We hire out laser welding cells to small sheet-metal shops and keep them running ourselves. We need a floor-standing robot arm, complete with its welding head, that follows seams on cabinets, frames and tanks from any side. Joints are often badly fitted, so the head must be able to widen the weld by 2 mm.

The laser, chiller and controller stand beside the arm in cabinets of their own. The fibre, hoses and head cable arrive as one loose bundle, which must be held along the arm. Some hirers will swap the head for another tool.

Our fitters work on site with hand tools. Spatter will foul the optics, and the hirer's welder must be able to put that right without exposing the lenses. An axis that runs away at full speed must not write off the arm. Between hires a cell stands unplugged, and it must start again without being re-zeroed.

| Target or limit | Value |
|---|---|
| Arms a year | 400 |
| Payload at the tool flange | 10 kg |
| Reach, base axis to wrist centre | 1.46 m |
| Tool's moment at the wrist | 20 N m across the flange's axis, 11 N m about it |
| Turn about the base | at least 300° |
| Speed of the main axes | at least 150°/s |
| Repeatability | 0.1 mm |
| Sealing | IP54 |
| Mass, for our floor crane | at most 220 kg |
| Position kept without power | at least 4 months |
| Clearing fouled optics | at most 2 minutes |
| Floor plate | four M16 on a 330 mm square |
| Tool flange | ISO 9409-1-40-4-M6 |
| Laser | 2 kW, 1070 nm, QBH fibre plug |
| Supplies | 380 V three-phase, argon at 0.3 bar, water at 3 bar |

## Design

**Reaching a seam from any side**

Placing the nozzle anywhere and at any angle takes six axes. A gantry could do it, but 1.46 m to each side means a frame about 3 m wide, which is awkward to move from hirer to hirer. I choose a jointed arm on one foot.

The shoulder lies 170 mm in front of the base axis and 450 mm up. The lower arm is 614 mm long. The forearm's axis runs 200 mm above the elbow, with the wrist 650 mm ahead. Stretched out, that is 170 + 614 + √(200² + 650²) = 1,464 mm. The 200 mm rise keeps the roll drive's barrel, 90 mm in radius, above the top of the 82 mm radius elbow hub, so the cover behind it can reach back over the hub.

At full reach the payload alone, with its centre at the wrist, loads the shoulder with 10 × 9.81 × 1.29 = 127 N m. With the arm's own weight I estimate 543 N m there and 187 N m at the elbow, both still to be tested. A 10 kg tool at the 20 N m limit has its centre of mass 204 mm from the wrist centre, or 85 mm beyond the flange.

**One leg at the shoulder, and no spring**

A forked lower arm would be stiffer in twist. But the shoulder motor lies on the axis and ends 182 mm from the centre plane, so the second leg would have to stand outside it. I use one leg, 120 to 150 mm to the side, and let the reducer's own bearings carry the offset load.

A 2 kW motor gives 7.7 N m. Through 101 to 1 at 80 % that is 620 N m against the estimated 543, so I leave out a balancing spring, which would be one more part to wear. The elbow's 1 kW motor gives 3.2 × 105 × 0.8 = 269 N m, rated at 265. Both joints use cycloidal reducers, which take shocks well.

**A base that turns round its cables**

A motor on the base axis would push the cables outside, where 334° of turn would wrap them round the arm. I put the motor 94 mm behind the axis. Its 22-tooth pinion drives a 72-tooth gear on a hollow reducer, 106.5 to 1 in all. Six cables rise through a tube of 44 mm bore, with a slack loop below to take the twist.

The gears are case-hardened. The pair has 0.08 mm of play, which at full reach becomes 0.08 × 1,464 / (72 × 32.54) = 0.05 mm. That is half the repeatability allowance, so everything else must fit into the other half.

**A slim wrist with its motors kept back**

A motor on the wrist itself would need leads that flex at every bend. I lay both 200 W wrist motors across the forearm, 279 and 206 mm behind the wrist, and drive forward by toothed belts under side covers. One belt turns the bend axis. The other turns a shaft along the bend axis, a mitre pair, a spur pair and the flange's reducer.

The price is that bending the wrist also turns the flange, so the controller must correct for it. At 743°/s the flange's motor runs at 5,830 rpm, close to its limit of 6,000.

The wrist uses strain-wave reducers because they are light and free of play. They are rated at 39 N m for roll, 24 for bend and 11 for the flange.

**When an axis runs away**

Rubber buffers alone would need a long travel. I use 22 mm pins of soft S355 in polyurethane sleeves at the base and shoulder. At 355 MPa, a little above the 345 guaranteed at this thickness, such a pin yields at 22³/6 × 355 = 630 N m and absorbs the estimated 420 J by bending about 30°. With hardening to 900 N m over a 28 mm lever, the base stop sees 32 kN. The shoulder's lever is 20 mm, so it sees 45 kN. At 121 mm from the shoulder axis that is 5.4 kN m, or about 8 kN on each of two floor bolts.

The base pin is a slip fit held by a set screw, so a fitter can draw it out. The elbow has less energy to stop, an estimated 50 J, and gets a hardened 16 mm pin. The force on that pin, its aluminium housing and the reducer has still to be worked out.

**Widening the weld and keeping spatter off the lenses**

The arm is too heavy to weave quickly, so a small mirror swings the beam. With a 140 mm focus lens, 0.205° of mirror each way moves the spot by 140 × tan 0.41° = 1 mm each way. The 4 mm nozzle bore passes the 1.2 mm beam with its 2 mm swing.

A protective window lies below the lens in a drawer held by two thumb screws. A ring holds the lens in place when the drawer is out, but a plain ring would leave the lens's underside open to the slot. So the ring carries a second window, 15 mm across and 2 mm thick, under an O-ring that the lens presses down. This window moves the focus 2 × (1 − 1/1.45) = 0.6 mm farther from the lens, which is within the range of the nozzle's shims. Water runs through the head's body, and shims in the nozzle set the tip to the focus.

**Castings for 400 arms a year**

The large hollow shapes suit sand casting with cores. Dies would need a far larger volume, and weldments would need many shaped plates and stress relief before milling.

The base is grey iron. The turret and lower arm are ductile iron, because aluminium would flex more than twice as much in the same section. The elbow housing, forearm and wrist body are A356, since the shoulder has to lift them. They are heat-treated to T6 before milling, so that their threads hold highly preloaded screws. Walls have draft, and machined faces carry 3 mm of stock.

Flat covers and plates are laser-cut. Shafts and nozzle pieces are turned, and the head's blocks are milled from 6061.

**Leads, memory and the loose bundle**

Two trunk cables climb inside the lower arm to a junction block in the elbow. The wrist leads make two turns under a dome behind the forearm and then pass through its hollow drive, so they wind and unwind as it rolls.

A lithium cell keeps the encoders' turn counts: 2.4 Ah / 0.6 mA = 4,000 h. It is changed from outside, while a small circuit board bridges the gap for 7 minutes. The bundle of fibre, hoses and head cable arrives loose, and tapped holes alone would not hold it. Four rubber-lined clips do: two on the outside of the lower arm, one on top of the elbow housing and one on the forearm, each with an M5 screw. I take the bundle as 25 mm thick, to be measured. It hangs in slack loops between the clips, and how far base, roll and flange can turn with it on is to be tested.

**Building and mending it**

The turret goes onto the base with its reducer, then come the base motor, shoulder drive, lower arm, elbow, forearm and wrist. The head is built in clean air and goes on last. All six joint motors have plugs. The wrist motors' plugs lie behind a four-screw belly cover. The wrist's two belt covers have six screws each and the roll drive's has nine, and the belts are tensioned by sliding their motors.

**Check against the brief**

- **Payload and reach:** reach is met at 1,464 mm. With the 20 N m of a tool centred beyond the wrist, the elbow meets the payload by calculation, at 207 of 265 N m. The shoulder isn't shown to: 563 of 620 leaves under a tenth on estimated weights. Its load has to be worked out again from weighed pieces and the bundle; if it exceeds 620, the shoulder needs a stronger motor or a spring. Both loads are to be tested.
- **Wrist moments:** met for holding on the roll axis, with 39 N m against 20. On the bend axis the wrist's own 3 kg adds an estimated 2 N m, and 22 of 24 is too close to call until the wrist is weighed and its centre of mass found. The flange has 11 against 11, so it holds the limit with no margin; how fast it may speed up such a tool has to be worked out.
- **Turn and speed:** met, with 334° at the base and 169°/s on all three main axes. The bundle runs outside the base, so whether it follows 300° of turn is to be tested.
- **Repeatability:** to be tested. The play of the base gears is the weak spot, and the lost motion of the reducers and belts has to be added to it before release.
- **Sealing:** to be tested. The room of the two wrist motors is open underneath, behind the belly cover, so it relies on their own IP65.
- **Mass:** I budget 172 kg, and a cautious sum of the pieces gives 195 kg. Either meets 220 kg; to be weighed. Safe lifting is missed: the arm has no lifting eyes and must be lifted in slings. A sling can slip, so the castings need bosses for rated lifting eyes, placed so that the folded arm hangs upright. Their places have to be worked out from the folded arm's centre of mass.
- **Memory:** met with a new cell, at 4,000 h or 167 days in all. The cell cannot be recharged, so the controller adds up the unplugged hours and calls for a new one after 1,000, while 3,000 h or 125 days are left. That is barely four months, so the 1,000 can be fixed only once the cell's ageing and the encoders' current are known.
- **Fouled optics:** met for the lenses, as the fixed window covers the focus lens while the drawer is out. Dust can settle on that window, which can be changed only in clean air, so each arm comes with a clean spare drawer that goes in at once. The two minutes are to be tested.
- **Runaway:** missed at the wrist, whose three axes have no stops. The bend axis needs a fixed stop that acts before this head's fibre socket meets the forearm, and roll and flange, which turn further than once round, need trailing stops; their sizes have to be worked out, and they may cost some travel. At the base and shoulder the pins are sized for it, to be tested; the elbow's sum is open. The shoulder stop's 5.4 kN m also passes through the base reducer's bearings, which is more than a reducer of this size is usually allowed, so they may be damaged. The shoulder's pins need a longer lever, which lowers the force at the same bend; its length has to be worked out from the moment these bearings allow, and takes room beside the lower arm. A bent pin must be replaced, and the shoulder's are pressed in, so they need a puller.
- **Weld width:** met by calculation, at 2 mm. The mirror swings the beam in one line only, so the arm must keep that line across the seam.
- **Floor plate, tool flange, fibre plug and 380 V:** met, with 18 mm holes for four M16 on a 330 mm square, four M6 on the flange's 40 mm circle, a QBH socket and 380 V motors.
- **Hand tools and other heads:** the joints' screws take hexagon keys, and the head comes off its flange at four M6 screws. Whether fitters reach them all on site is to be tried.
- **Laser power, argon and water:** the fibre socket is rated at 2 kW. Head temperature and both flows are to be tested.
- **Volume:** the chosen processes suit 400 a year.

One more limit comes with this head: its fibre socket would meet the forearm, so the controller ends the upward bend 20° early.

The model that follows doesn't have the bosses for lifting eyes, the wrist's stops or the longer lever of the shoulder's pins. All of them hold up its release.

design.py (build123d, millimetres) builds the pieces and their assembly, and ends with product, the parts list, where each made piece names the folder of its shop programs. Part 1 of 6:

FILE: design.py
"""Six-axis laser welding arm, 10 kg at 1.46 m, with a wobble head on its flange.

The forearm points to -y and the lower arm stands on the -x side. The controller and the
laser source are cabinets of their own; the cables end at the connectors of the base.
"""

import math
from collections import namedtuple
from functools import cache

from build123d import *


Servo = namedtuple("Servo", "frame notch flange pilot pilot_h pcd screw shaft shaft_l key key_l end_tap stator brake cap cap_l ribs plugs lead")
Cycloid = namedtuple("Cycloid", "od flange body spigot nose out_z out_d pcd count screw sink out_pcd out_angles out_screw bore crank_r sun planet_t cord face_ring")
Wave = namedtuple("Wave", "size od flange pcd screw body depth nose out_z out_d out_pcd out_angles bore shaft in_d in_l in_pcd in_screw")
Pulley = namedtuple("Pulley", "pitch teeth bore key hub hub_l recess")
Gear = namedtuple("Gear", "module teeth width backlash")
Holes = namedtuple("Holes", "name face points d depth tap pitch sink ream through")
Bore = namedtuple("Bore", "name face centre steps")
Flat = namedtuple("Flat", "name face outline height islands", defaults=[()])
Round = namedtuple("Round", "outside bore", defaults=[()])
Screws = namedtuple("Screws", "d length places standard finish", defaults=["ISO4762", "black steel"])

# ---- Axes
J2_Y, J2_Z = -170, 450
ARM_L = 614
J4_RISE = 200
FOREARM_L = 650
FLANGE_DROP = 119
J3_Z = J2_Z + ARM_L
J4_Z = J3_Z + J4_RISE
WRIST_Y = J2_Y - FOREARM_L

# ---- Shop standards
RED, BLACK, MOTOR_GREY = "#e8242e paint", "#262628 paint", "#454548 paint"
DRAFT, FLAT_DRAFT = 1.5, 1.1  # castings narrow both ways from a slight ridge on their parting line
STOCK = 3  # on the machined faces of castings
FIT = 0.04  # comes off every spigot and slip-fit shaft
BEARING_PRESS = 0.02  # N7 in a housing, m5 on a shaft
PIN_PRESS = 0.02  # a stop pin, m6, is so much over its size, and its hole is reamed so much under
LEAD_IN = 0.5
EDGE_BREAK = 0.4  # on the cut edges of the large castings that a hand meets; small pieces are tumbled
DOWEL_POSITION = 0.02  # the zone for the axis of a dowel's hole; each pair is drilled and reamed in one set-up
DOWEL_PLAY = 0.02  # plate and lens holder slide off the head's dowels: their holes are reamed so much over
ISLAND_FILLET = 4.5
BLEND, SMALL_BLEND = 8, 3
CORE_PRINT = 12
PITCH = {3: 0.5, 4: 0.7, 5: 0.8, 6: 1, 8: 1.25, 10: 1.5, 12: 1.75}
CLEARANCE = {3: 3.4, 4: 4.5, 5: 5.5, 6: 6.6, 8: 9, 10: 11, 16: 18}
CAP_HEAD = {3: (5.5, 2.5), 4: (7, 3), 5: (8.5, 4), 6: (10, 5), 8: (13, 6), 10: (16, 8)}  # ISO 4762: head, hexagon
KEY_DEPTH = {2: (1.2, 1), 4: (2.5, 1.8), 5: (3, 2.3), 6: (3.5, 2.8)}  # DIN 6885: in the shaft, in the hub
CORD, THIN_CORD, FINE_CORD = 2, 1.5, 1  # of O-rings
SEAL_STEP = {CORD: (5.2, 1.55), THIN_CORD: (3.9, 1.15), FINE_CORD: (2.7, 0.75)}  # round a spigot: so much wider, and deep; it squeezes the cord by a quarter
SEALANT_GAP = 0.2
ZERO_PIN, ZERO_KEY = 6, 4  # as the arm stands, a gauge pin passes through two reamed holes of J1, J2, J3 and J5, and a key lies in two slots of J4 and J6

# ---- Hard stops: pins in buffer sleeves, across and long
# In an overrun at full reach, load and speed, J1 brings 420 J and J2 380 J, rotors and weight included. Their S355 pins yield at 630 N m, rising to 900, and take that
# by bending about 30 degrees: J1 stops in 22 mm with 32 kN at most, J2 in 14 mm with 45 kN. A bent pin is replaced. J3 brings 50 J, which its hardened pin bears.
STOP_PIN, STOP_SLEEVE, STOP_LEVER = (22, 110), (34, 50), 28  # J1; the lever runs from the socket's mouth to the dog
J2_STOP_PIN, J2_STOP_SLEEVE = (22, 80), (28, 35)
ARM_STOP_PIN, ARM_STOP_SLEEVE = (16, 50), (24, 18)  # J3

# ---- Cables, screened and sheathed in polyurethane for torsion
POWER_D = 11  # J1 and J2: 4 x 1.5 mm2 and a brake pair
LEAD_D = (7, 5)  # J3 to J6: 6 x 0.5 mm2, each 1.5 across in 600 V ETFE, 4.5 laid up; an encoder: a supply pair of 0.25 mm2 and 2 pairs of 0.14
TRUNK_D = (14, 8)  # 24 of those power cores, 9.2 laid up; a supply pair of 1 mm2 and 5 pairs of 0.14, 5.9 laid up

# ---- Motors: flange, pilot and shaft to the usual 130, 80 and 60 frames
SERVO_130 = Servo(130, 26, 12, 110, 5, 145, 8, 22, 55, 6, 32, 6, 116, 16, 76, 34, 7, (92, 150), POWER_D)
SERVO_80 = Servo(80, 15, 8, 70, 3, 90, 6, 19, 35, 6, 22, 5, 100, 36, 80, 24, 0, (108, 148), LEAD_D[0])
SERVO_60 = Servo(60, 10.5, 7, 50, 3, 70, 5, 14, 30, 5, 16, 0, 72, 28, 60, 22, 0, (76, 110), LEAD_D[0])
SERVO_60_SHORT = Servo(60, 10.5, 7, 50, 3, 70, 5, 11, 23, 4, 16, 0, 48, 28, 60, 20, 0, (60, 85), LEAD_D[0])
PLUG, PLUG_OFFSETS = (22, 22), (-6, 8)  # wide, long; of the power and the encoder plug
PLUG_NOSE, WRIST_PLUG_TURNS = 16, (90, -90)  # from its middle to where the lead leaves it; the wrist motors' leads leave to the rear

# ---- Reducers
J1_REDUCER = Cycloid(222, 22, 182, 12, 50, 58, 150, 204, 8, 10, 0, 118, (-22, 0, 22), 10, 57, 58, 68, 9, CORD, 70)
J2_REDUCER = Cycloid(196, 34, 160, 10, 56, 64, 130, 176, 16, 8, 9, 100, (-33, -11, 11, 33), 10, 30, 42, 22, 9, CORD, 50)
J3_REDUCER = Cycloid(159, 27, 133, 7, 48, 55, 106, 146, 16, 6, 7, 82, (-24, 0, 24), 8, 24, 34, 17, 7, THIN_CORD, 50)
J4_REDUCER = Wave(25, 115, 9, 102, 4, 90, 27, 17, 21, 76, 57, range(15, 360, 30), 29, 35, 58, 8, 49, 4)
J5_REDUCER = Wave(20, 95, 7, 84, 3, 74, 1, 25, 29, 58, 36, range(0, 360, 45), 0, 14, 14, 0.65, 0, 4)
J6_REDUCER = Wave(17, 80, 7, 72, 3, 64, 11, 15, 19, 52, 40, (70, 110, 160, 200, 250, 290), 17, 22, 27, 2.5, 22, 3)
J1_RATIO, J2_RATIO, J3_RATIO, J4_RATIO, J5_RATIO, J6_RATIO = 32.54, 101, 105, 50, 80, 50

# ---- Gears and belts; a tooth is thinned by the backlash, a share of its module
J1_WHEEL, J1_PINION = Gear(2, 72, 14, 0.02), Gear(2, 22, 18, 0.02)  # 0.08 of play in all, 0.05 at full reach
J6_WHEEL, J6_PINION = Gear(1, 32, 7, 0.06), Gear(1, 34, 8, 0.06)
MITRE, MITRE_BACK, MITRE_L, MITRE_HUB, MITRE_TWIST = Gear(1.25, 20, 5, 0.12), 20, 11, 18, 18  # the twist gives a spiral of 35 degrees
BELT_W, PULLEY_FACE, PULLEY_FLANGE = 9, 10.3, 1.2
HTD = {3: (0.38, 1.28, 2, 0.8), 5: (0.57, 2.16, 3.1, 1.1)}  # pitch line above the tips, groove depth, groove width, belt's back
J4_PULLEYS = Pulley(5, 24, 14, 5, 28, 8, 0), Pulley(5, 40, 29, 0, 0, 0, 0)
J5_PULLEYS = Pulley(3, 30, 11, 4, 22, 6.5, 0), Pulley(3, 30, 11, 4, 15, 1.5, 4.5)
J6_PULLEYS = J5_PULLEYS[0], Pulley(3, 30, 8, 2, 10.5, 0.65, 4.5)
J4_BELT, J5_BELT, J6_BELT = 88, 220, 172  # teeth

# ---- Bearings and lip seals: bore, outside, width
CENTRE_BEARING = (60, 78, 10)  # pressed onto the centre hub; its outer ring, whose load stands still, slides into the turret on retaining compound
J1_SEAL = (50, 72, 8)
J4_BEARING = (40, 52, 7)
J5_BEARING = (50, 65, 7)
SMALL_BEARING = (8, 16, 5)
CROSS_BEARING = (8, 22, 7)
J6_SEAL = (15, 26, 7)
CROSS_SEAL = (10, 17, 3)
SPACER_D, J4_SPACER_D, MITRE_SHIM = 10.5, 44, 0.5
CIRCLIP = (47, 2.15, 2, 4.5)  # DIN 471 for a 50 mm shaft: groove, its width, thick, wide
LIP_PRELOAD, RUBBER_PRESS, SLEEVE_PRESS, PTFE_PRESS = 0.5, 0.15, 0.25, 0.05  # a side
SMALL_KEY = (2, 6)
END_WASHERS = {3: (12, 1), 4: (16, 1.2), 6: (30, 1.5)}  # across, thick
END_GAP = 0.2  # a shaft ends this far short of the hub that its end screw clamps

# ---- Base
FOOT_W, FOOT_T, FOOT_R = 404, 23, 48
FOOT_RELIEF = (130, 3)
ANCHOR_XY, ANCHOR_SEAT = 165, (36, 17)
JACK_AT, JACK_PAD = (172, 120), (28, 28)
DOWEL_R = 194
BASE_TOP = 252
BASE_SKIN = [(0, 10), (189, 10), (189, 16), (181, 25, 8), (180, 38), (159, 197), (158.5, 224, 3), (163, 229, 3), (163, BASE_TOP + 9), (0, BASE_TOP + 9)]
DECK_UNDER, DECK_BOSS = 176, 200
BASE_ROOM = [(0, -80), (171, -40), (173, 34), (150.5, 207, 8), (82, DECK_UNDER, 6), (74, DECK_UNDER - STOCK), (22, DECK_UNDER - STOCK), (22, DECK_BOSS),
             (98, DECK_BOSS, 12), (149.5, 223, 8), (154.5, 233, 8), (154.5, 290), (0, 325)]  # the deck is a cone, which bears the arm's moment without bending; the rim is no thicker than the neck that feeds it
BOX_W, BOX_Z, BOX_Y, BOX_WALL = 170, (24, 176), 282, 14  # the connector box
ZERO_LUG, ZERO_SHELF = (12, 182, 22), (54, 7)  # wide, reach, high
STOP_R, STOP_LUG, STOP_LUG_ROOT = 202, (60, 236, 68), (124, 138, 82)  # the turret's dog meets the sleeve with a flat flank; the lug at its end and in the wall: wide, x, high
J1_ZERO = (0, -174)
DRAIN, DRAIN_Z, DRAIN_R, DRAIN_RIB = (12, 1.5, 10), 186, (31, 160), (22, 19, 120, 209)  # its plug's thread; its height; from and to; its rib: wide, high, and from what radius it rises how far to the deck
BASE_COVER, BASE_COVER_Z, BASE_COVER_PCD = (366, 2), 7, 356
PLATE_T, PLATE_W, PLATE_H = 5, 167, 146
SOCKET, SOCKET_CUT, SOCKET_SCREWS = (43, 93, 28), (35, 72), (32, 83)  # bulkhead housing, size 10 B
SOCKET_X, INSERT_DEPTH, EAR_T, LEVER = (-44, 44), 16, 3, (57, 52, 9)  # a lever: wide, reach, high
TIE_FRAME, TIE_PITCH = (-8.5, 1.5, 56, 26), 20  # behind each insert: place, thick, long, deep
BOARD, BOARD_HOLES, BOARD_AT, BOARD_PLUG_Y, STANDOFF_L, STANDOFF_SHANK = (36, 56, 1.6), (28, 48), (0, 120), 16, 10, 4.2
BATTERY, BATTERY_AT, BATTERY_THREAD, BATTERY_FLOOR, BATTERY_NECK = (14.5, 50.5), (222, 142), (20, 1.5), -34, (4, 12)  # an AA cell, in a holder in the side of the box
EARTH_AT, EARTH_LUG, EARTH_WASHER = (12, 52), (8, 0.8, 18), 0.5  # across, thick, long
J1_TUBE = (50, 44, 84, 4, 70)  # outside, bore, flange, its thickness, bolt circle
J1_TUBE_TOP, J1_BUSH = 323, (58.5, 326)  # the bush grips the cables where they leave the tube: across, underside
J1_LINER = (40, 52, 4, 10)  # in the tube's mouth: bore, its collar across and thick, its shank

# ---- Turret
TURRET_Z, SKIRT_BLEND = 254, 10
SKIRT = [(0, TURRET_Z - 9), (161, TURRET_Z - 9), (161, 279, 5), (118, 314), (0, 318)]
PEDESTAL = [  # height, y from and to, x from and to, fullness (0.55 is an ellipse), and that of the quarter under the motor
    (288, -135, 135, -135, 135, 0.55, 0.55), (305, -139, 126, -130, 135, 0.56, 0.54), (325, -166, 72, -108, 133, 0.6, 0.42), (350, -205, -5, -80, 127, 0.66, 0.26),
    (385, -232, -34, -61, 113, 0.68, 0.2), (430, -240, -41, -55, 84, 0.68, 0.2), (480, -236, -46, -51, 52, 0.68, 0.3), (535, -206, -104, -37, 16, 0.66, 0.5)]
J2_SEAT_X, J2_MOTOR_X = -68, 16
CUP = [(0, J2_SEAT_X - STOCK), (99, J2_SEAT_X - STOCK), (100, -64), (110.6, -36, 70), (111.8, 10, 50), (102, 36), (100.5, 52), (0, 52)]
CUP_MOUTH = (30, 8)  # x on the axis, and its slant in degrees
CUP_R, CUP_FLOOR = 95, 178
J2_ROOM = [(0, -120), (77, -120), (77, -42, 3), (97, -40, 6), (97, -9, 8), (62, -9), (56, -3), (0, -3)]
J1_PAD, J1_MOTOR_Z = (138, -44, 161, 170), 335  # wide, y from and to, the radius that its corners keep within
J1_ROOM = [(0, 170), (148, 205), (150, 270, 4), (126, 290, 4), (116, 290, 4), (116, TURRET_Z - STOCK), (88, TURRET_Z - STOCK), (88, 300, 6), (36, 300), (36, 305), (28, 305), (28, 366), (0, 374)]
PINION_ROOM, HOLDING_HOLES = (28, 268), [(-12, 103), (12, 103)]
PEDESTAL_ROOM = [(313, -126, 40, -100, 116, 0.58, 0.45), (352, -164, -18, -68, 112, 0.66, 0.26), (406, -190, -52, -46, 84, 0.68, 0.2)]
ROOM_KEEP = (106, 46, -22)  # clear of J2, clear of J1, its back
REAR_WINDOW, LEAD_WINDOW = (-24, 56, 346, 396, 14), (34, 68, 383, 403, 9)  # x and z from and to, corner
ZERO_BLOCK, ZERO_PAD, SIDE_PAD = (44, 182, 258, 275), (94, 167, 277, 15), (90, 164, 282)  # the zero pad: wide, reach, high, and the slope above that
J1_DOG, J1_DOG_Z = (42, 205), TURRET_Z + 2  # wide, reach; its underside
J2_STOPS, J2_STOP_BOSS = [((-140, 333), (-117, 345)), ((-52, 435), (-61, 409))], (18, -75)  # each pin and the heel of its boss; the boss's radius and face, 20 short of the arm's lug
TURRET_CLAMP, CLAMP_PAD = (-154, -3, 302), (20, 52)  # the clamp of the trunk cables, below the lower arm's sweep; its pad: wide, long
J2_ZERO, J2_STOP_WEB = J2_STOPS[1][1], (-85, 428)  # a web ties the upper boss to the cup
WHEEL_Z, WHEEL_PCD, WHEEL_BORE, HUB_FLANGE = 283, 80, 64, (96, 5)
PINION_HUB = 36
J1_GREASE, J2_GREASE, J3_GREASE = (54, 4), (J2_Y + 73, J2_Z + 31), (53, 0)  # the inlets; each outlet lies beyond the reducer

# ---- Lower arm, about the J2 axis
ARM_PARTING = -136
ARM_ROWS = [  # height, outer face, outer shoulder, inner shoulder, inner face, half depth
    (12, -180, -169, -133, -122, 98), (60, -180, -168, -132, -120, 92), (150, -177, -164, -130, -115, 80), (250, -169, -155, -124, -107, 71),
    (350, -159, -146, -116, -98, 64), (435, -152, -141, -112, -94, 61), (520, -148, -140, -111, -93, 63), (600, -146, -139, -111, -93, 76)]
ARM_BEVEL = 7
ARM_HOLLOW = [(52, -174, -154, 36), (100, -173, -146, 62), (160, -169, -122, 69), (250, -162, -114, 61), (350, -152, -105, 54), (435, -145, -102, 50), (505, -141, -104, 48), (542, -140, -118, 36), (582, -140, -122, 28)]  # height, x from and to, half depth
LOWER_HUB, UPPER_HUB = (101, -182, -104, 10), (80, -148, -74, 9)  # radius, outer face, rim, edge
LOWER_POCKET, UPPER_POCKET = (77, -150), (58, -118)  # radius, floor
LOWER_LUG, UPPER_LUG = (-60, -8, 103, 127, -95), (-20, 20, 512, 529, -58)  # y and z from and to, end
REAR_LUG, REAR_EAR = (83, 107, 578, 614, UPPER_LUG[4]), (64, -143, -78)  # it stops J3 upward; the ear that it stands on: y from, x from and to
ZERO_EAR, ARM_OUTLETS = (11, 17, -146, -114), ((-19, -5), (-19, ARM_L + 5))  # radius at its tip and root, x from and to
CLAMP_HOLES, CLAMP_SPAN = ((208, -109, -174), (427, -93, -154)), 26  # height, and x inside and outside, for the clamps of a dress pack
TRUNK_CLAMP, TRUNK_CLAMP_SCREWS, TRUNK_CLAMP_Z, TRUNK_RISE = (43, 14, 25), 33, (21, ARM_L - 19), 14  # in each pocket: long, wide, high

# ---- Elbow housing, about the J3 axis
J3_SEAT_X, J3_MOTOR_X = -45, 8
ELBOW_HUB = [(0, J3_SEAT_X - STOCK), (80.5, J3_SEAT_X - STOCK), (82.5, 0), (81, 14, 60), (73.5, 36, 2.5), (0, 36)]
J3_CUP_R, J3_FLOOR = 66, 126
J3_ROOM = [(0, -56), (64, -56), (62.5, -22, 5), (36, -10, 5), (0, -10)]
NECK = [(-32, -50, 20), (-10, 30, 20), (-52, 150, -80), (-146, 150, 10), (-232, 150, 14), (176, 347, 466)]
NECK_X, NECK_ROOM_X = (-52, 30), (-36, 23)
NECK_HOLLOW = [(-86, -22, 10), (-88, 40, 10), (-52, 150, -88), (-150, 150, 8), (-228, 150, 10), (176, 347, 458)]
LEAD_PASSAGE, LEAD_PASSAGE_X = [(-100, 0, 15), (-58, 0, 15)], (3, 22)
J3_BUSH, J3_BUSH_Y, J3_LEADS_Z = (21, 31), -75, (5.5, -5.5)
NECK_BLOCK = (-170, -92, 33, 74, 50)
HUB_RIBS, BARREL_RIBS, RIB_W = ((-20, 25), 28, 85), ((-196, -140), 50, 300), 17  # places, half length, top
HUB_RIB_SPAN, BARREL_RIB_SPAN, NECK_BLOCK_SPAN = 38, 80, (56, 20)  # between the tapped holes for a dress pack's brackets
BARREL_R, BARREL_FRONT, BARREL_BACK, BARREL_FLAT = 90, -287, -105, 88
NOSE_Y, NOSE_ANGLE = -270, 30  # from here the barrel tapers to its front
nose_r = lambda y: BARREL_R - (NOSE_Y - y) * math.tan(math.radians(NOSE_ANGLE))
BARREL = [(0, BARREL_FRONT - 8), (nose_r(BARREL_FRONT - 8), BARREL_FRONT - 8), (BARREL_R, NOSE_Y, 30), (BARREL_R, BARREL_BACK + 8), (0, BARREL_BACK + 8)]
BARREL_ROOM = [(0, -345), (42, -335), (42, -255, 4), (82, -255, 10), (82, -130, 8), (21, -130), (21, -115), (74, -115, 4), (74, -70), (0, -52)]
SIDE_BOX, SIDE_BOX_X, SIDE_BOX_WALL, SIDE_ROOM_R = (-263, -137, 128, 272, 45), -170, 7, 60
GUSSET = ((-42, -203, -146, 84), (-104, -200, -156, 133))  # x, y from and to, underside
EAR_X, EAR_H, EAR_FRONT, BELT_FLOOR, EAR_RIM = 182, 82, -126, -118, 10
J4_SEAT_Y, J4_BELT_Y = -271, -102.5
J3_STOP, J3_STOP_BOSS = (-89, 31), (15, -55, -23)  # the boss: radius, x from and to
ELBOW_ZERO, J3_ZERO_R, J4_ZERO, J4_ZERO_SLOT = (18, -100, -44, -28), 93, (-285, -272, 30, 93), (-7, 3.5)  # the slot: its height and depth
SLIDER_T, TENSION_Z, SLIDE = 8, 19, 2
COVER_WALL = 4
BELT_COVER_H, DOME_D, DOME_H = 15, 140, 65
SIDE_COVER_H, COVER_NOTCH = 11, (4, 2.5)  # the notch in its front edge, to prise it off: radius and depth
JUNCTION, JUNCTION_AT, JUNCTION_SCREWS, JUNCTION_SHELF = (28, 50, 54), (-233, 200), 60, (-104, 8, -224)  # the shelf: face, thick, edge
JUNCTION_PLUG_L = 8
GLAND_X, GLAND = -136, (36, 1.5)
HARNESS_HOLE, LEAD_HOLE, LEAD_BUSH_X = (-61, 24), (-158, 160, 18), 72
J4_SHAFT_END, J4_SHAFT_FLANGE, J4_PULLEY_PCD, J4_PULLEY_W = -104, 6, 34.5, 13
J4_SHAFT_PILOT = (64, 4)  # the rim that centres it on the wave generator: across, long
J4_TUBE, J4_TUBE_END = (27, HARNESS_HOLE[1], 48, 3, 44), -82  # outside, bore, head, its thickness, the spigot for its O-ring
J4_LINER = (22, 23.9, 203.5)  # PTFE: bore, outside, long
SPOOL, SPOOL_HUB, SPOOL_Y, SPOOL_PLAY = (102, 2.5), (40, 21, 4), -91, 0.3  # on the tube's end: its cheek, across and thick; its hub, and the bore and length of its mouth
SPOOL_INSERT = (3, 4, 5)  # heat-set, for its set screw: thread, across, long
LOOP_R, LOOP_TURNS, LOOP_Y, LOOP_BEND = 52, 2, (-80.5, -53), 30  # the wrist leads' wound loop: from and to, and the bend into it
LOOP_X = HARNESS_HOLE[0] + LOOP_R

# ---- Forearm, about the wrist centre
CHEEK = [(0, 0, 63), (78, -57, -30), (255, -460, -470), (338, 16, 13), (326, 85, 13), (272, -600, 700), (36, 95, -30)]
FORK_IN, FORK_FLOOR, FORK_FACE, FORK_OUT = 56, 62, 72, 91
FORK_RIM, FORK_EDGE, FORK_END = 5, 9, 135
FORK_SCREWS = [(-39, -39), (120, 0.5), (300, 17.5), (327, 86.5), (120, 73), (-39, 39)]  # flush, in the covers' colour
FORK_BOSS_R = 6.5
ROOT_R, ROOT_Y, ROOT_WALL_Y, ROOT_HOLE = 78, 361, 344, 44
ROOT_SLANT = ((348, -80), (276, 18))
SCOOP = [(-27, -47, 9), (20, -30, 26), (30, 0, 26), (34, 30, 16), (-27, 37, 9)]
MOTOR_ROOM = (150, 330, 52, 90)  # y from and to, half width, roof
BELLY_Z, BELLY_T, BELLY_Y = 14, 2, (137, 272)
BELLY_SCREWS = [(x * s, y) for x, y in ((36, 142.5), (46, 243)) for s in (-1, 1)]
WRIST_MOTOR_Z, BELT_X = 56, 78.5
MOTOR_WINDOW, MOTOR_PLATE, MOTOR_EARS, PLATE_SCREWS = (67, 61, 6), (73, 64, 5), (98, 36), (80, 22)  # the plate shuts the window wherever it is slid
TRUNNION_BOSS, TRUNNION_X, TRUNNION_FLOAT = 38, 66, 0.5  # the trunnion slides in its bearing, so much each way
DRIVER_HOLE, J5_ZERO = 8, (-53, 0)
FOREARM_PADS, FOREARM_PAD_HALF, FOREARM_PAD_SPAN = ((146, 90), (318, 103)), 28, 38  # for a dress pack, along the middle of its back: y and top

# ---- Wrist, about its centre
WRIST_R, WRIST_X, WRIST_EDGE = 62, (-54, -27), 9
HOUSING_R, HOUSING_Z = 54, (-92, -70)
J6_SEAT_Z = -82
WRIST_CAP, CASE_CAP = (47, 4), (30, 4)
CASE_TOP, DOME_R, DOME_TOP, LEG_R, LEG_HALF, LEG_TOP, LEG_FACE = -59, 46, -38, 18.5, 23, 20, 53.5
DOME_EDGE, DOME_RUN_OUT = 10, (45, 3)  # the dome's round shoulder runs out toward the leg: at what angle, and with what radius at its foot
CASE_SCREWS, CASE_DOWELS = [(-12, 46), (-12, -46), (28, 38), (28, -38)], [(8, 47), (8, -47)]
J6_GEAR_Z, GEAR_ROOM_TOP, GEAR_ROOM_R = -69.5, -58, 22
J6_INLET, J6_INLET_Y, J6_GREASE_WAY, J6_OUTLET = (38, -16), 19, -11.5, (0, 19)  # grease passes the mitres, then the spur pair, and leaves by a relief valve
TRUNNION_PCD, TRUNNION_END = 39, 71.5
FLANGE_STEPS = ((70, -93), (62, -107), (50, -113))  # diameter and where it begins
ISO_PCD, ISO_RECESS, ISO_PIN = 40, (25, 5), 6  # ISO 9409-1-40-4-M6, its spigot 6 long
FLANGE_RING = 24  # the O-ring between flange and reducer
J6_TUBE = (15, 12.5, -109, -39)  # outside, bore, from and to

# ---- Laser head: z from the nozzle's tip along the beam, x toward the bracket
HEAD_YAW, HEAD_LEAN, HEAD_TIP = 60, 32, (16, -10, -243)
ADAPTER, ADAPTER_SLOT, ADAPTER_LIP = (54, 11), 2, 5
BRACKET_T, BRACKET_X, BRACKET_KNEE, BRACKET_FOOT = 14, (-17, 9), (-27, -33), (158, 190)
BRACKET_SLOT = ((-6, -31), (-15, -49), 9)
BRACKET_SCREWS = (-10, 3)
HEAD_BODY = (-26, 46, -17, 37, 128, 168, 3)  # x, y and z from and to, corner
HEAD_PLATE, HEAD_PLATE_SCREWS, FOOT_SCREWS = (11, 130, 192), (43, 18, 144), (170, 183)
FOOT_SLOT, HEAD_DOWEL, PLATE_RELIEF = 1.5, (3, 8), 2  # the plate is relieved beside the control socket
HOSE_CLAMP_AT = (11, 135)  # on the back of the body, for the end of a dress pack
BEAM_FOLD, FOLD_Z, BEAM_D = 20, 149, 16
HEAD_POCKET, WIRE_HOLE = (-4, 24, 132, 156, 16), (19, 136, 6)
COLLIMATOR, COLLIMATOR_TOP, COLLIMATOR_FOOT = (34, 4, 24), 210, 5  # square, corner, screws
HOLDER, HOLDER_SCREWS, HOLDER_DOWELS = (28, 34, 3), (18, 27), [(0, -14), (0, 14)]
LENS_D, LENS_T, LENS_RING, RING_GAP = 20, 3.5, (17, 1.5), 1.25
INNER_WINDOW, INNER_RING = (15, 2), (12, 1.5)  # in the lens retainer: across and thick; the O-ring between it and the lens
RETAINER, RETAINER_FLANGE, RETAINER_LIP = (22, 0.75, 5), (23.5, 1.2), 0.8  # its thread; its flange, across and thick; the lip that centres the lens's O-ring
WINDOW_D, WINDOW_T, WINDOW_SEAL, SEAL_RAMP = 18, 2, (14, 2), (1, 30)  # the seal: bore, and height as fitted (2.3 free); its ramp on the body's edge: high, degrees
DRAWER, DRAWER_FRONT, DRAWER_SCREWS, DRAWER_PLAY = (22, 5), (3, 114), [(-6.5, 118.5), (6.5, 118.5)], 0.1  # its slot: wide, high; its front: thick, underside
WATER_X, WATER_Y, WATER_Z, WATER_TUBE, GAS_TUBE = 18, 1, 161, 6, 4  # two bores from the back and one across, round the mirrors' room
INTERLOCK_HOLE, PROBE_AT, PROBE_H = (34, 19, 6), (2, 138), 4
HOLDER_Z, GAS_Z = 108, 119
COLLAR, COLLAR_THREAD = ((20, 91), (25, 101)), (16, 1, 6)
TUBE_D, TUBE_CONE_Z, TUBE_THREAD, TUBE_BORE = 19, 44, (14, 1, 9), 9
TUBE_SEAM_Z, FOCUS_SHIM = 52, (14, 20, 1)  # up to three shims in the seam set the tip to the focus
TIP, TIP_THREAD = (5.5, 9.5, 11, 4), (7, 0.75, 7)  # at the point, at the root, long, bore; it passes a beam of 1.2 that swings 2
FIBRE_THREAD, FIBRE_SOCKET = (24, 1, 8), ((32, 222), (33, 262), (34, 270), (42, 287), (18, 296), (24, 303))
INTERLOCK = (43, 14, 211, 233, 271)
CONTROL_AT, CONTROL, CONTROL_THREAD = (31.5, -2), (28, 39), (16, 1, 7)
GALVO, GALVO_MOUNT, GALVO_SCREWS, GALVO_EAR = (20, 20), (-14, 14, 132, 166, 15), [(-7, 139), (-7, 159)], 7
GALVO_MIRROR = (11, 13, 1.2)  # for a beam of 8 at 45 degrees
MIRROR_FLANGE, MIRROR_SCREWS, MIRROR_DOWEL = (-20, 16, 134, 164, 7), 24, (-14, 159)
CLIP, CLIP_AT = (4, 8, 1, 9), (25, 139)  # bore, wide, thick, from screw to hose
BUNDLE_CLIP, BUNDLE_SEATS = (25, 15, 2, 24), ((208, -171.5), (427, -151.5))  # the seats are milled on the outside of the lower arm: height, x

# ---- Cable ways
EARTH_LEAD_D, BATTERY_LEAD_D, INTERLOCK_LEAD_D = 3.5, 2, 2
BOARD_PLUG_PITCH = 2  # JST PH; toward the signal connector: battery rail, sense, ground
TRUNK_APART, LEADS_APART = (5, -8), (-3, 4)
J1_CABLES = [(-6, 12, POWER_D), (7, 13, LEAD_D[1]), (7, -11, POWER_D), (15, 1, LEAD_D[1]), (-8, -7, TRUNK_D[0]), (3, 2, TRUNK_D[1])]  # x and y in the tube, and across
BUSH_L, LEADS_DRAWN_IN = 8, 0.9  # in their loop the wrist leads lie closer than in a bush
JUNCTION_SOCKETS = [*((x, z, d) for z in (182, 193, 205, 216) for x, d in zip((-110, -120), LEAD_D)), *((GLAND_X, J4_RISE + a, d) for a, d in zip(TRUNK_APART, TRUNK_D))]  # J3 to J6, then the trunks


# ======== Drawing helpers. A face is (the way it looks, its coordinate); points on it are (y, z), (x, z) or (x, y).

PLANES = {"X": Plane.YZ, "Y": Plane.XZ, "Z": Plane.XY}
ON_FLOOR = (Align.CENTER, Align.CENTER, Align.MIN)
HANGING = (Align.CENTER, Align.CENTER, Align.MAX)
CUT = Mode.SUBTRACT


def outward(face):
    return Vector(*((axis == face[0][1]) * int(face[0][0] + "1") for axis in "XYZ"))


def plane_of(face):
    return PLANES[face[0][1]].offset(-face[1] if face[0][1] == "Y" else face[1])


def raised(face, height):
    return face[0], face[1] + height * int(face[0][0] + "1")


def reverse(face):
    return {"+": "-", "-": "+"}[face[0][0]] + face[0][1], face[1]


def seat(face, point=(0, 0), turn=0):
    """The place of a part that stands on the face, its z looking out."""
    plane = plane_of(face)
    return Plane(plane.from_local_coords(point), plane.x_dir, outward(face)).location * Rot(0, 0, turn)


def polar(radius, degrees, centre=(0, 0)):
    return centre[0] + radius * math.cos(math.radians(degrees)), centre[1] + radius * math.sin(math.radians(degrees))


def bolt_circle(pcd, count, start=0, centre=(0, 0)):
    return [polar(pcd / 2, start + k * 360 / count, centre) for k in range(count)]


def grid(width, height, centre=(0, 0)):
    return [(centre[0] + i * width / 2, centre[1] + j * height / 2) for i, j in ((-1, -1), (1, -1), (1, 1), (-1, 1))]


def oblong(u0, u1, v0, v1, r):
    return [(u0 + r, v0 + r, r), (u1 - r, v0 + r, r), (u1 - r, v1 - r, r), (u0 + r, v1 - r, r)]


def contour(circles, inset=0, least=1):
    """The face inside a band laid anticlockwise round circles (u, v, r); r < 0 is a hollow, r = 0 a sharp corner."""
    if len(circles) == 1:
        return Face(Wire.make_circle(circles[0][2] - inset, Plane(origin=circles[0][:2])))
    sides = [math.degrees(math.atan2(b[1] - a[1], b[0] - a[0]) - math.acos((a[2] - b[2]) / math.dist(a[:2], b[:2]))) for a, b in zip(circles, circles[1:] + circles[:1])]
    arcs = []
    for k, (u, v, r) in enumerate(circles):
        sweep = (sides[k] - sides[k - 1]) % 360
        sweep -= 360 * (r < 0 or r == 0 and sweep > 180)
        radius = math.copysign(max((r - inset) * math.copysign(1, r), min(least, abs(r))), r) if r else 0
        centre = polar((r - inset - radius) / math.cos(math.radians(sweep / 2)), sides[k - 1] + sweep / 2, (u, v))
        arcs.append([Vector(polar(radius, sides[k - 1] + sweep * share, centre)) for share in (0, 0.5, 1)])
    edges = []
    for arc, following in zip(arcs, arcs[1:] + arcs[:1]):
        if (arc[0] - arc[2]).length > 1e-6:
            edges.append(Edge.make_three_point_arc(*arc))
        edges.append(Edge.make_line(arc[2], following[0]))
    return Face(Wire(edges))


def filleted(points):
    """The circles for contour() of a polygon whose corners (u, v) or (u, v, radius) are given."""
    if sum(a[0] * b[1] - a[1] * b[0] for a, b in zip(points, points[1:] + points[:1])) < 0:
        points = points[::-1]
    circles = []
    for before, (u, v, *r), after in zip(points[-1:] + points, points, points[1:] + points[:1]):
        come, go = (math.degrees(math.atan2(q[1] - p[1], q[0] - p[0])) for p, q in ((before, (u, v)), ((u, v), after)))
        turn = (go - come + 180) % 360 - 180
        radius = math.copysign(r[0], turn) if r else 0
        circles.append((*polar(radius / math.cos(math.radians(turn / 2)), come + turn / 2 + 90, (u, v)), radius))
    return circles


def turned(profile, axis="Z", centre=(0, 0), mode=Mode.ADD):
    """Revolves a profile of (radius, place along the axis[, fillet])."""
    place = seat(("+" + axis, 0), centre, 17)
    return revolve(place * (Plane.XZ * contour(filleted(profile))), Axis(place.position, outward(("+" + axis, 0))), mode=mode)


def stepped(start, *steps, edge=LEAD_IN, bore=False):
    """The (radius, z) of a stepped round from z = start; steps are (diameter, z at its end). Corners that stand out are chamfered."""
    way, points = -1 if bore else 1, []
    for k, (d, end) in enumerate(steps):
        for z, along, other in ((start, 1, steps[k - 1 : k] if k else ()), (end, -1, steps[k + 1 : k + 2])):
            cut = min(edge, way * (d - other[0][0]) / 4) if other else edge
            points += [(d / 2 - way * cut, z), (d / 2, z + along * cut)][::along] if cut > 0 and d else [(d / 2, z)]
        start = end
    return points


def bored(start, *steps, edge=LEAD_IN):
    return stepped(start, *steps, edge=edge, bore=True)


def lathed(piece, mode=Mode.ADD):
    """Revolves a round piece about z."""
    inside = piece.bore or [(0, piece.outside[0][1]), (0, piece.outside[-1][1])]
    return turned([*piece.outside, *inside[::-1]], mode=mode)


def ring(bore, outside, z0, z1, edge=0, mode=Mode.ADD):
    return lathed(Round(stepped(z0, (outside, z1), edge=edge), bored(z0, (bore, z1), edge=edge) if bore else ()), mode)


def block(face, circles, height, inset=0, mode=Mode.ADD):
    """Extrudes a contour out of the face."""
    return extrude(plane_of(face) * contour(circles, inset), height, dir=outward(face), mode=mode)


def tapered(face, circles, height, inset=0, edge=0, draft=DRAFT):
    """A contour that narrows as it rises from the face, its top edge rounded."""
    start, way = plane_of(face) * contour(circles, inset), outward(face)
    solid = Solid.extrude_taper(start if start.normal_at().dot(way) > 0 else -start, way * height, draft)
    return solid.fillet(edge, solid.faces().sort_by(Axis((0, 0, 0), way))[-1].edges()) if edge else solid


def drawn(circles, x0, x1, inset=0, edge=0, draft=DRAFT, parting=0):
    """A side outline from x0 to x1 that narrows both ways from a casting's parting plane."""
    start = min(max(parting, x0), x1)
    inset += abs(start - parting) * math.tan(math.radians(draft))
    halves = [tapered((way, start), circles, abs(end - start), inset, edge, draft) for way, end in (("-X", x0), ("+X", x1)) if end != start]
    return halves[0].fuse(halves[1]).solid() if halves[1:] else halves[0]


def blend(piece, radius):
    """Rounds the corner between the piece that is being built and what was last added to it."""
    fillet(piece.edges(Select.NEW), radius)


def ridge(face, reach, pull="+X"):
    """Trims what is being built to machining stock on the face, with draft both ways from the parting plane out to `reach`."""
    slope = math.tan(math.radians(FLAT_DRAFT))
    for side in (-1, 1):
        split(bisect_by=Plane(seat(raised(face, STOCK - 0.5 + reach * slope)).position, z_dir=outward(face) + outward((pull, 0)) * side * slope), keep=Keep.BOTTOM)


def tapped(name, face, points, d, depth, pitch=0, through=False):
    pitch = pitch or PITCH[d]
    return Holes(name, face, points, round(round((d - pitch) / 0.05 + 0.01) * 0.05, 2), depth, d, pitch, None, False, through)


def drilled(name, face, points, d, depth, sink=None, through=True):
    """sink: (diameter, depth) of a counterbore, or (diameter, 0) of a 90 degree countersink."""
    return Holes(name, face, points, d, depth, 0, 0, sink, False, through)


def reamed(name, face, points, d, depth, through=False):
    return Holes(name, face, points, d, depth, 0, 0, None, True, through)


def drill_depth(holes):
    """To the end of the full diameter."""
    if holes.through is True:
        return holes.depth + 0.5
    return holes.through or holes.depth + (2.5 * holes.pitch if holes.tap else 1.5 * holes.ream)


def hole_profile(holes):
    r, deep = holes.d / 2, drill_depth(holes)
    profile = [(r, -deep), (0, -deep)]
    if holes.tap:
        profile = [(holes.tap / 2, 0.2), (holes.tap / 2, -holes.depth), (r, -holes.depth), *profile]
    elif holes.sink:
        wide, depth = holes.sink[0] / 2, holes.sink[1]
        profile = [(wide, 0.2), (wide, -depth), (r, -(depth or wide - r)), *profile]
    else:
        profile = [(r, 0.2), *profile]
    return [(0, 0.2), *profile]


def bore_profile(bore):
    """Steps are (diameter, depth[, lead-in]); one with a lead-in is a fit."""
    profile, above = [(0, STOCK + 2)], STOCK + 2
    for d, depth, *lead in bore.steps:
        mouth = min(above, 0)
        if lead:
            profile += [(d / 2 + lead[0], above)] * (above > mouth) + [(d / 2 + lead[0], mouth), (d / 2, mouth - lead[0])]
        else:
            profile.append((d / 2, above))
        profile.append((d / 2, -depth))
        above = -depth
    return [*profile, (0, above)]


def flat_sketch(flat):
    """Where an island meets the wall, the corner keeps the cutter's radius."""
    sketch = contour(flat.outline)
    for island in flat.islands:
        sketch = sketch.cut(contour(island)).face()
    if flat.islands:
        sketch = Face(sketch.outer_wire().offset_2d(-ISLAND_FILLET).offset_2d(ISLAND_FILLET), sketch.inner_wires())
    return plane_of(flat.face) * sketch


def cutters(feature):
    if isinstance(feature, Flat):
        return [Solid.extrude(flat_sketch(feature), outward(feature.face) * feature.height)]
    profile, points = (bore_profile(feature), [feature.centre]) if isinstance(feature, Bore) else (hole_profile(feature), feature.points)
    cutter = Solid.revolve(Plane.XZ * contour(filleted(profile)), 360, Axis.Z)
    return [seat(feature.face, point, 7) * cutter for point in points]


def machine(features):
    """Cuts the flats, then the bores, then the holes into the piece that is being built."""
    for kind in (Flat, Bore, Holes):
        if tools := [cutter for feature in features if isinstance(feature, kind) for cutter in cutters(feature)]:
            add(tools, mode=CUT)


def named(features, name):
    return next(f for f in features if f.name == name)


def gear_outline(gear):
    """Involute teeth of 20 degrees, one centred on +x; the blank trims their tips."""
    pitch_r = gear.module * gear.teeth / 2
    base, tip, root = pitch_r * math.cos(math.radians(20)), pitch_r + 1.05 * gear.module, pitch_r - 1.25 * gear.module
    low, step = max(base, root + 0.4 * gear.module), 360 / gear.teeth
    edges = []
    for k in range(gear.teeth):
        at = lambda r, side, more=0: Vector(polar(r, k * step + side * (half_tooth(gear, pitch_r, r) + more)))
        foot = math.degrees(0.22 * gear.module / root)
        toe = [Vector(polar(root, k * step + turn)) for turn in (-half_tooth(gear, pitch_r, low) - foot, half_tooth(gear, pitch_r, low) + foot, step - half_tooth(gear, pitch_r, low) - foot)]
        edges += [Edge.make_line(toe[0], at(low, -1)), Edge.make_three_point_arc(at(low, -1), at(pitch_r, -1), at(tip, -1)), Edge.make_line(at(tip, -1), at(tip, 1)),
                  Edge.make_three_point_arc(at(tip, 1), at(pitch_r, 1), at(low, 1)), Edge.make_line(at(low, 1), toe[1]), Edge.make_line(toe[1], toe[2])]
    return Face(Wire(edges))


def half_tooth(gear, pitch_r, r):
    """Half a tooth's angle at the radius r."""
    involute = lambda radius: math.tan(a := math.acos(min(1, pitch_r * math.cos(math.radians(20)) / radius))) - a
    return math.degrees((math.pi / 2 - gear.backlash) * gear.module / (2 * pitch_r) + involute(pitch_r) - involute(r))


def tip_d(gear):
    return gear.module * (gear.teeth + 2)


def gear_centres(a, b):
    return a.module * (a.teeth + b.teeth) / 2


def pitch_radius(pulley):
    return pulley.teeth * pulley.pitch / (2 * math.pi)


def tip_radius(pulley):
    return pitch_radius(pulley) - HTD[pulley.pitch][0]


def shoulder(servo):
    """How far the shoulder of a motor's shaft stands from its flange."""
    return servo.pilot_h + 0.65


def belt_centres(pulleys, teeth):
    r1, r2 = map(pitch_radius, pulleys)
    free = teeth * pulleys[0].pitch - math.pi * (r1 + r2)
    return (free + math.sqrt(free**2 - 8 * (r1 - r2) ** 2)) / 4


def output_holes(reducer, turn=0):
    """Three groups of screws, between a cycloidal reducer's crankshafts."""
    return [polar(reducer.out_pcd / 2, turn + group + a) for group in (0, 120, 240) for a in reducer.out_angles]


def seal_step(d, cord=CORD):
    """The step of a bore for an O-ring that lies round a spigot."""
    return d + SEAL_STEP[cord][0], SEAL_STEP[cord][1]


def case_seat(name, face, centre, reducer):
    return Bore(name, face, centre, [seal_step(reducer.body, reducer.cord), (reducer.body, reducer.spigot + 1, reducer.cord / 4)])


def carrier_steps(reducer, depth):
    """The seat of a reducer's carrier, and the recess for an O-ring inside its screws."""
    return [(reducer.out_d, depth, 1), (reducer.face_ring + 2 * CORD, depth + SEAL_STEP[CORD][1])]


def motor_seat(name, face, centre, servo, passage, depth):
    """Pilot bore with its O-ring step, the passage for the shaft, and four tapped holes."""
    return [Bore(name + " pilot", face, centre, [seal_step(servo.pilot), (servo.pilot, servo.pilot_h + 1, LEAD_IN), (passage, depth)]),
            tapped(name + " screws", face, bolt_circle(servo.pcd, 4, 45, centre), servo.screw, servo.screw + 8)]


def grease_inlet(name, face, point, depth):
    return tapped(name + " grease inlet", face, [point], 6, 8, through=depth)


def zero_slot(face, start, end):
    return Flat("zero slot", face, [(*point, ZERO_KEY / 2) for point in (start, end)], 10)


# ======== Base

J1_OUT_Z = TURRET_Z - J1_REDUCER.out_z
BOX_MID = sum(BOX_Z) / 2
BOX_SCREWS = [*grid(BOX_W - BOX_WALL - 1, 80, (0, BOX_MID)), (0, BOX_Z[0] + 9), (0, BOX_Z[1] - 9)]
AROUND_FOOT = FOOT_W / 2 + 40
STOP_DEPTH, J2_STOP_DEPTH, ARM_STOP_DEPTH = (pin[1] - sleeve[1] for pin, sleeve in ((STOP_PIN, STOP_SLEEVE), (J2_STOP_PIN, J2_STOP_SLEEVE), (ARM_STOP_PIN, ARM_STOP_SLEEVE)))
STOP_Z, STOP_WALL = J1_DOG_Z - STOP_LEVER, STOP_LUG[1] - STOP_R - STOP_PIN[0] / 2

BASE_CUTS = [
    Flat("sole", ("-Z", 0), oblong(-AROUND_FOOT, AROUND_FOOT, -AROUND_FOOT, AROUND_FOOT, 0), 10),
    Flat("relief along x", ("-Z", FOOT_RELIEF[1]), oblong(-AROUND_FOOT, AROUND_FOOT, -FOOT_RELIEF[0] / 2, FOOT_RELIEF[0] / 2, 0), 10),
    Flat("relief along y", ("-Z", FOOT_RELIEF[1]), oblong(-FOOT_RELIEF[0] / 2, FOOT_RELIEF[0] / 2, -AROUND_FOOT, AROUND_FOOT, 0), 10),
    Flat("cover seat", ("-Z", BASE_COVER_Z), [(0, 0, BASE_COVER[0] / 2 + 1)], BASE_COVER_Z + 1),
    Flat("under the deck", ("-Z", DECK_UNDER), [(0, 0, 80)], STOCK + 1),
    Flat("rim", ("+Z", BASE_TOP), [(0, 0, AROUND_FOOT)], 12),
    Flat("connector face", ("+Y", BOX_Y), oblong(-BOX_W, BOX_W, 0, 2 * BOX_MID, 0), 10),
    Bore("carrier seat", ("+Z", DECK_BOSS), (0, 0), [*carrier_steps(J1_REDUCER, DECK_BOSS - J1_OUT_Z), (J1_TUBE[0], DECK_BOSS - DECK_UNDER + 1, LEAD_IN)]),
    drilled("carrier screws", ("+Z", J1_OUT_Z), output_holes(J1_REDUCER), CLEARANCE[10], J1_OUT_Z - DECK_UNDER),
    Bore("tube seal", ("-Z", DECK_UNDER), (0, 0), [seal_step(J1_TUBE[0])]),
    tapped("tube screws", ("-Z", DECK_UNDER), bolt_circle(J1_TUBE[4], 3), 4, 10),
    *(Bore("anchor seat", ("+Z", ANCHOR_SEAT[1] + 2), p, [(ANCHOR_SEAT[0], 2)]) for p in grid(2 * ANCHOR_XY, 2 * ANCHOR_XY)),
    drilled("anchors", ("-Z", 0), grid(2 * ANCHOR_XY, 2 * ANCHOR_XY), CLEARANCE[16], ANCHOR_SEAT[1]),
    tapped("jack screws", ("-Z", 0), grid(2 * JACK_AT[0], 2 * JACK_AT[1]), 12, JACK_PAD[1], through=True),
    reamed("floor dowels", ("-Z", FOOT_RELIEF[1]), [(0, -DOWEL_R), (DOWEL_R, 0)], 8, FOOT_T - FOOT_RELIEF[1], through=True),
    Bore("stop seat", ("+Z", STOP_Z + STOCK), (STOP_R, 0), [(ANCHOR_SEAT[0], STOCK)]),
    reamed("stop pin", ("+Z", STOP_Z), [(STOP_R, 0)], STOP_PIN[0], STOP_DEPTH),
    tapped("stop set screw", ("+X", STOP_LUG[1]), [(0, STOP_Z - STOP_DEPTH / 2)], 8, STOP_WALL + 1, through=True),
    reamed("zero pin", ("+Z", BASE_TOP), [J1_ZERO], ZERO_PIN, 12),
    drilled("drain well", ("+Z", J1_OUT_Z), [(-DRAIN_R[0], 0)], 6, J1_OUT_Z - DRAIN_Z + 2, through=False),
    tapped("drain", ("-X", -DRAIN_R[1] - 1.5), [(0, DRAIN_Z)], DRAIN[0], DRAIN[2] + 4, DRAIN[1], through=DRAIN_R[1] - DRAIN_R[0]),
    tapped("battery holder", ("+X", BOX_W / 2), [BATTERY_AT], BATTERY_THREAD[0], BOX_WALL, BATTERY_THREAD[1], through=True),
    tapped("cover screws", ("-Z", BASE_COVER_Z), bolt_circle(BASE_COVER_PCD, 6, 15), 4, 8),
    tapped("plate screws", ("+Y", BOX_Y), BOX_SCREWS, 5, 11),
]


@cache
def base_casting():
    """The outer body with its machining stock, and the core."""
    with BuildPart() as shell:
        turned(BASE_SKIN)
        add(drawn(oblong(135, BOX_Y + STOCK + 2, BOX_Z[0] - 2, BOX_Z[1] + 2, 0), -BOX_W / 2, BOX_W / 2, edge=4))
        blend(shell, SMALL_BLEND)
        loft([Plane.YZ.offset(x) * contour(oblong(-wide / 2, wide / 2, STOP_Z - high, STOP_Z + STOCK + (STOP_R - x) * math.tan(math.radians(DRAFT)), 8)) for wide, x, high in (STOP_LUG_ROOT, STOP_LUG)], ruled=True)
        blend(shell, SMALL_BLEND)
    with BuildPart() as body:
        add(drawn(oblong(-FOOT_W / 2 - 2, FOOT_W / 2 + 2, -6, FOOT_T, 0), -FOOT_W / 2, FOOT_W / 2, draft=FLAT_DRAFT))
        fillet([e for e in body.edges().filter_by(Axis.Z) if abs(e.center().X) > 1], FOOT_R)
        add(shell.part)
        ridge(("+Z", BASE_TOP), BASE_SKIN[-2][0])
        pads = []
        for x, y in grid(2 * JACK_AT[0], 2 * JACK_AT[1]):
            pad = drawn(oblong(y - JACK_PAD[0] / 2 - 4, y + JACK_PAD[0] / 2 + 4, 8, JACK_PAD[1] + 4, 0), *sorted((x * 0.7, x + math.copysign(JACK_PAD[0] / 2, x))))
            pads.append(pad.fillet(JACK_PAD[0] / 2 - 2, pad.edges().filter_by(Axis.Z).group_by(Axis.X)[-(x > 0)]))
        add([*pads,
             drawn(oblong(135, FOOT_W / 2 - 2, 10, BOX_Z[0] + 10, 0), 2 - BOX_W / 2, BOX_W / 2 - 2),
             drawn(oblong(-ZERO_LUG[1], -150, BASE_TOP - ZERO_LUG[2], BASE_TOP + 2, 3), -ZERO_LUG[0] / 2, ZERO_LUG[0] / 2),
             drawn(oblong(1 - ZERO_LUG[1], -150, BASE_TOP - ZERO_SHELF[1], BASE_TOP + 2.5, 2), -ZERO_SHELF[0] / 2, ZERO_SHELF[0] / 2)])
    with BuildPart() as core:
        turned(BASE_ROOM)
        add(drawn(oblong(100, BOX_Y + 60, BOX_Z[0] + BOX_WALL, BOX_Z[1] - BOX_WALL, 0), BOX_WALL - BOX_W / 2, BOX_W / 2 - BOX_WALL, edge=6))
        block(("-X", -60), oblong(-DRAIN_RIB[0] / 2, DRAIN_RIB[0] / 2, DRAIN_Z - DRAIN_RIB[1] / 2, DRAIN_Z + DRAIN_RIB[1] / 2, 4), 110, mode=CUT)
        block(("-X", -DRAIN_RIB[2]), oblong(-DRAIN_RIB[0] / 2, DRAIN_RIB[0] / 2, DRAIN_Z, DRAIN_RIB[3], 0), 50, mode=CUT)
    return body.part, core.part


def finished(casting, cuts):
    """The casting less its cores, machined."""
    with BuildPart() as piece:
        add(casting[0])
        for core in casting[1:]:
            add(core, mode=CUT)
        machine(cuts)
    return piece.part


def make_base():
    drain = named(BASE_CUTS, "drain")
    with BuildPart() as base:
        add(finished(base_casting(), BASE_CUTS))
        with Locations(seat(reverse(raised(drain.face, -drain.through)), *drain.points)):  # the drill's point opens into the well
            Cone(drain.d / 2, 0, 0.3 * drain.d, align=ON_FLOOR, mode=CUT)
    return base.part


def pin_shape(d, length):
    return Round(stepped(0, (d, length), edge=1))


STOP_PIN_SHAPE, J2_STOP_PIN_SHAPE = pin_shape(STOP_PIN[0] - FIT, STOP_PIN[1]), pin_shape(J2_STOP_PIN[0] + PIN_PRESS, J2_STOP_PIN[1])


def make_stop_pin():
    """A slip fit, so that it puts no hoop stress into the grey iron, and comes out when bent."""
    return round_piece(STOP_PIN_SHAPE)


def make_j2_stop_pin():
    return round_piece(J2_STOP_PIN_SHAPE)


# ======== Turret

J1_CENTRES = gear_centres(J1_WHEEL, J1_PINION)
J2 = (J2_Y, J2_Z)
CENTRE_BEARING_Z = WHEEL_Z + J1_WHEEL.width + 1
J1_SEAL_Z = CENTRE_BEARING_Z + CENTRE_BEARING[2] + 3 + J1_SEAL[2]
J2_STOP_FACE = ("-X", J2_STOP_BOSS[1])
TURRET_CUTS = [
    Flat("sole", ("-Z", TURRET_Z), [(0, 0, 200)], 10),
    Flat("J1 motor face", ("+Z", J1_MOTOR_Z), oblong(-130, 130, -10, 190, 0), 25),
    Flat("J2 reducer face", ("-X", J2_SEAT_X), [(*J2, J2_REDUCER.od / 2 + 3)], 45),
    Flat("J2 motor face", ("+X", J2_MOTOR_X), [(*J2, CUP_FLOOR / 2)], STOCK + 1),
    case_seat("J1 reducer", ("-Z", TURRET_Z), (0, 0), J1_REDUCER),
    Bore("centre bearing", ("-Z", J1_ROOM[8][1]), (0, 0), [(CENTRE_BEARING[1] + FIT / 2, CENTRE_BEARING_Z + CENTRE_BEARING[2] - J1_ROOM[8][1], LEAD_IN), (J1_SEAL[1], J1_SEAL_Z - J1_ROOM[8][1], LEAD_IN)]),
    tapped("J1 case screws", ("-Z", TURRET_Z), bolt_circle(J1_REDUCER.pcd, J1_REDUCER.count, 22.5), 10, 21),
    tapped("holding holes", ("-Z", TURRET_Z), HOLDING_HOLES, 8, PINION_ROOM[1] - TURRET_Z, through=True),  # for the mill; plugged afterwards
    *motor_seat("J1 motor", ("+Z", J1_MOTOR_Z), (0, J1_CENTRES), SERVO_130, 2 * PINION_ROOM[0] + 2, 8),
    grease_inlet("J1", ("+Z", J1_MOTOR_Z), J1_GREASE, 37),
    reamed("J1 zero pin", ("-Z", ZERO_BLOCK[2]), [J1_ZERO], ZERO_PIN, ZERO_BLOCK[3] - ZERO_BLOCK[2], through=True),
    case_seat("J2 reducer", ("-X", J2_SEAT_X), J2, J2_REDUCER),
    tapped("J2 case screws", ("-X", J2_SEAT_X), bolt_circle(J2_REDUCER.pcd, J2_REDUCER.count, 0, J2), 8, 18),
    *motor_seat("J2 motor", ("+X", J2_MOTOR_X), J2, SERVO_130, 46, 21),
    grease_inlet("J2", ("+X", J2_MOTOR_X), J2_GREASE, 26),
    *(Flat("stop face", J2_STOP_FACE, [(*point, J2_STOP_BOSS[0] + 1) for point in stop], 25) for stop in J2_STOPS),
    reamed("stop pins", J2_STOP_FACE, [pin for pin, _ in J2_STOPS], J2_STOP_PIN[0] - PIN_PRESS, J2_STOP_DEPTH),
    reamed("J2 zero pin", J2_STOP_FACE, [J2_ZERO], ZERO_PIN, 12),
    Flat("clamp pad", ("+Z", TURRET_CLAMP[2]), [(*corner, 6) for corner in grid(CLAMP_PAD[0] - 8, CLAMP_PAD[1], TURRET_CLAMP)], STOCK + 3),
    tapped("trunk clamp screws", ("+Z", TURRET_CLAMP[2]), bolt_circle(TRUNK_CLAMP_SCREWS, 2, 90, TURRET_CLAMP), 4, 8),
]


def pedestal_section(z, y0, y1, x0, x1, full, lean_quarter):
    """Three full quarters and a lean one; they meet the parting plane with draft."""
    mid, quarters = (y0 + y1) / 2, []
    for x, y, fullness in ((x1, y1, full), (x1, y0, lean_quarter), (x0, y0, full), (x0, y1, full)):
        lean = math.copysign(0.03 * x, y - mid)
        points = [(0, y, z), (x * fullness, y - lean, z), (x, mid + (y - mid) * fullness, z), (x, mid, z)]
        quarters.append(Edge.make_bezier(*points[:: -1 if len(quarters) % 2 else 1]))
    return Wire(quarters)
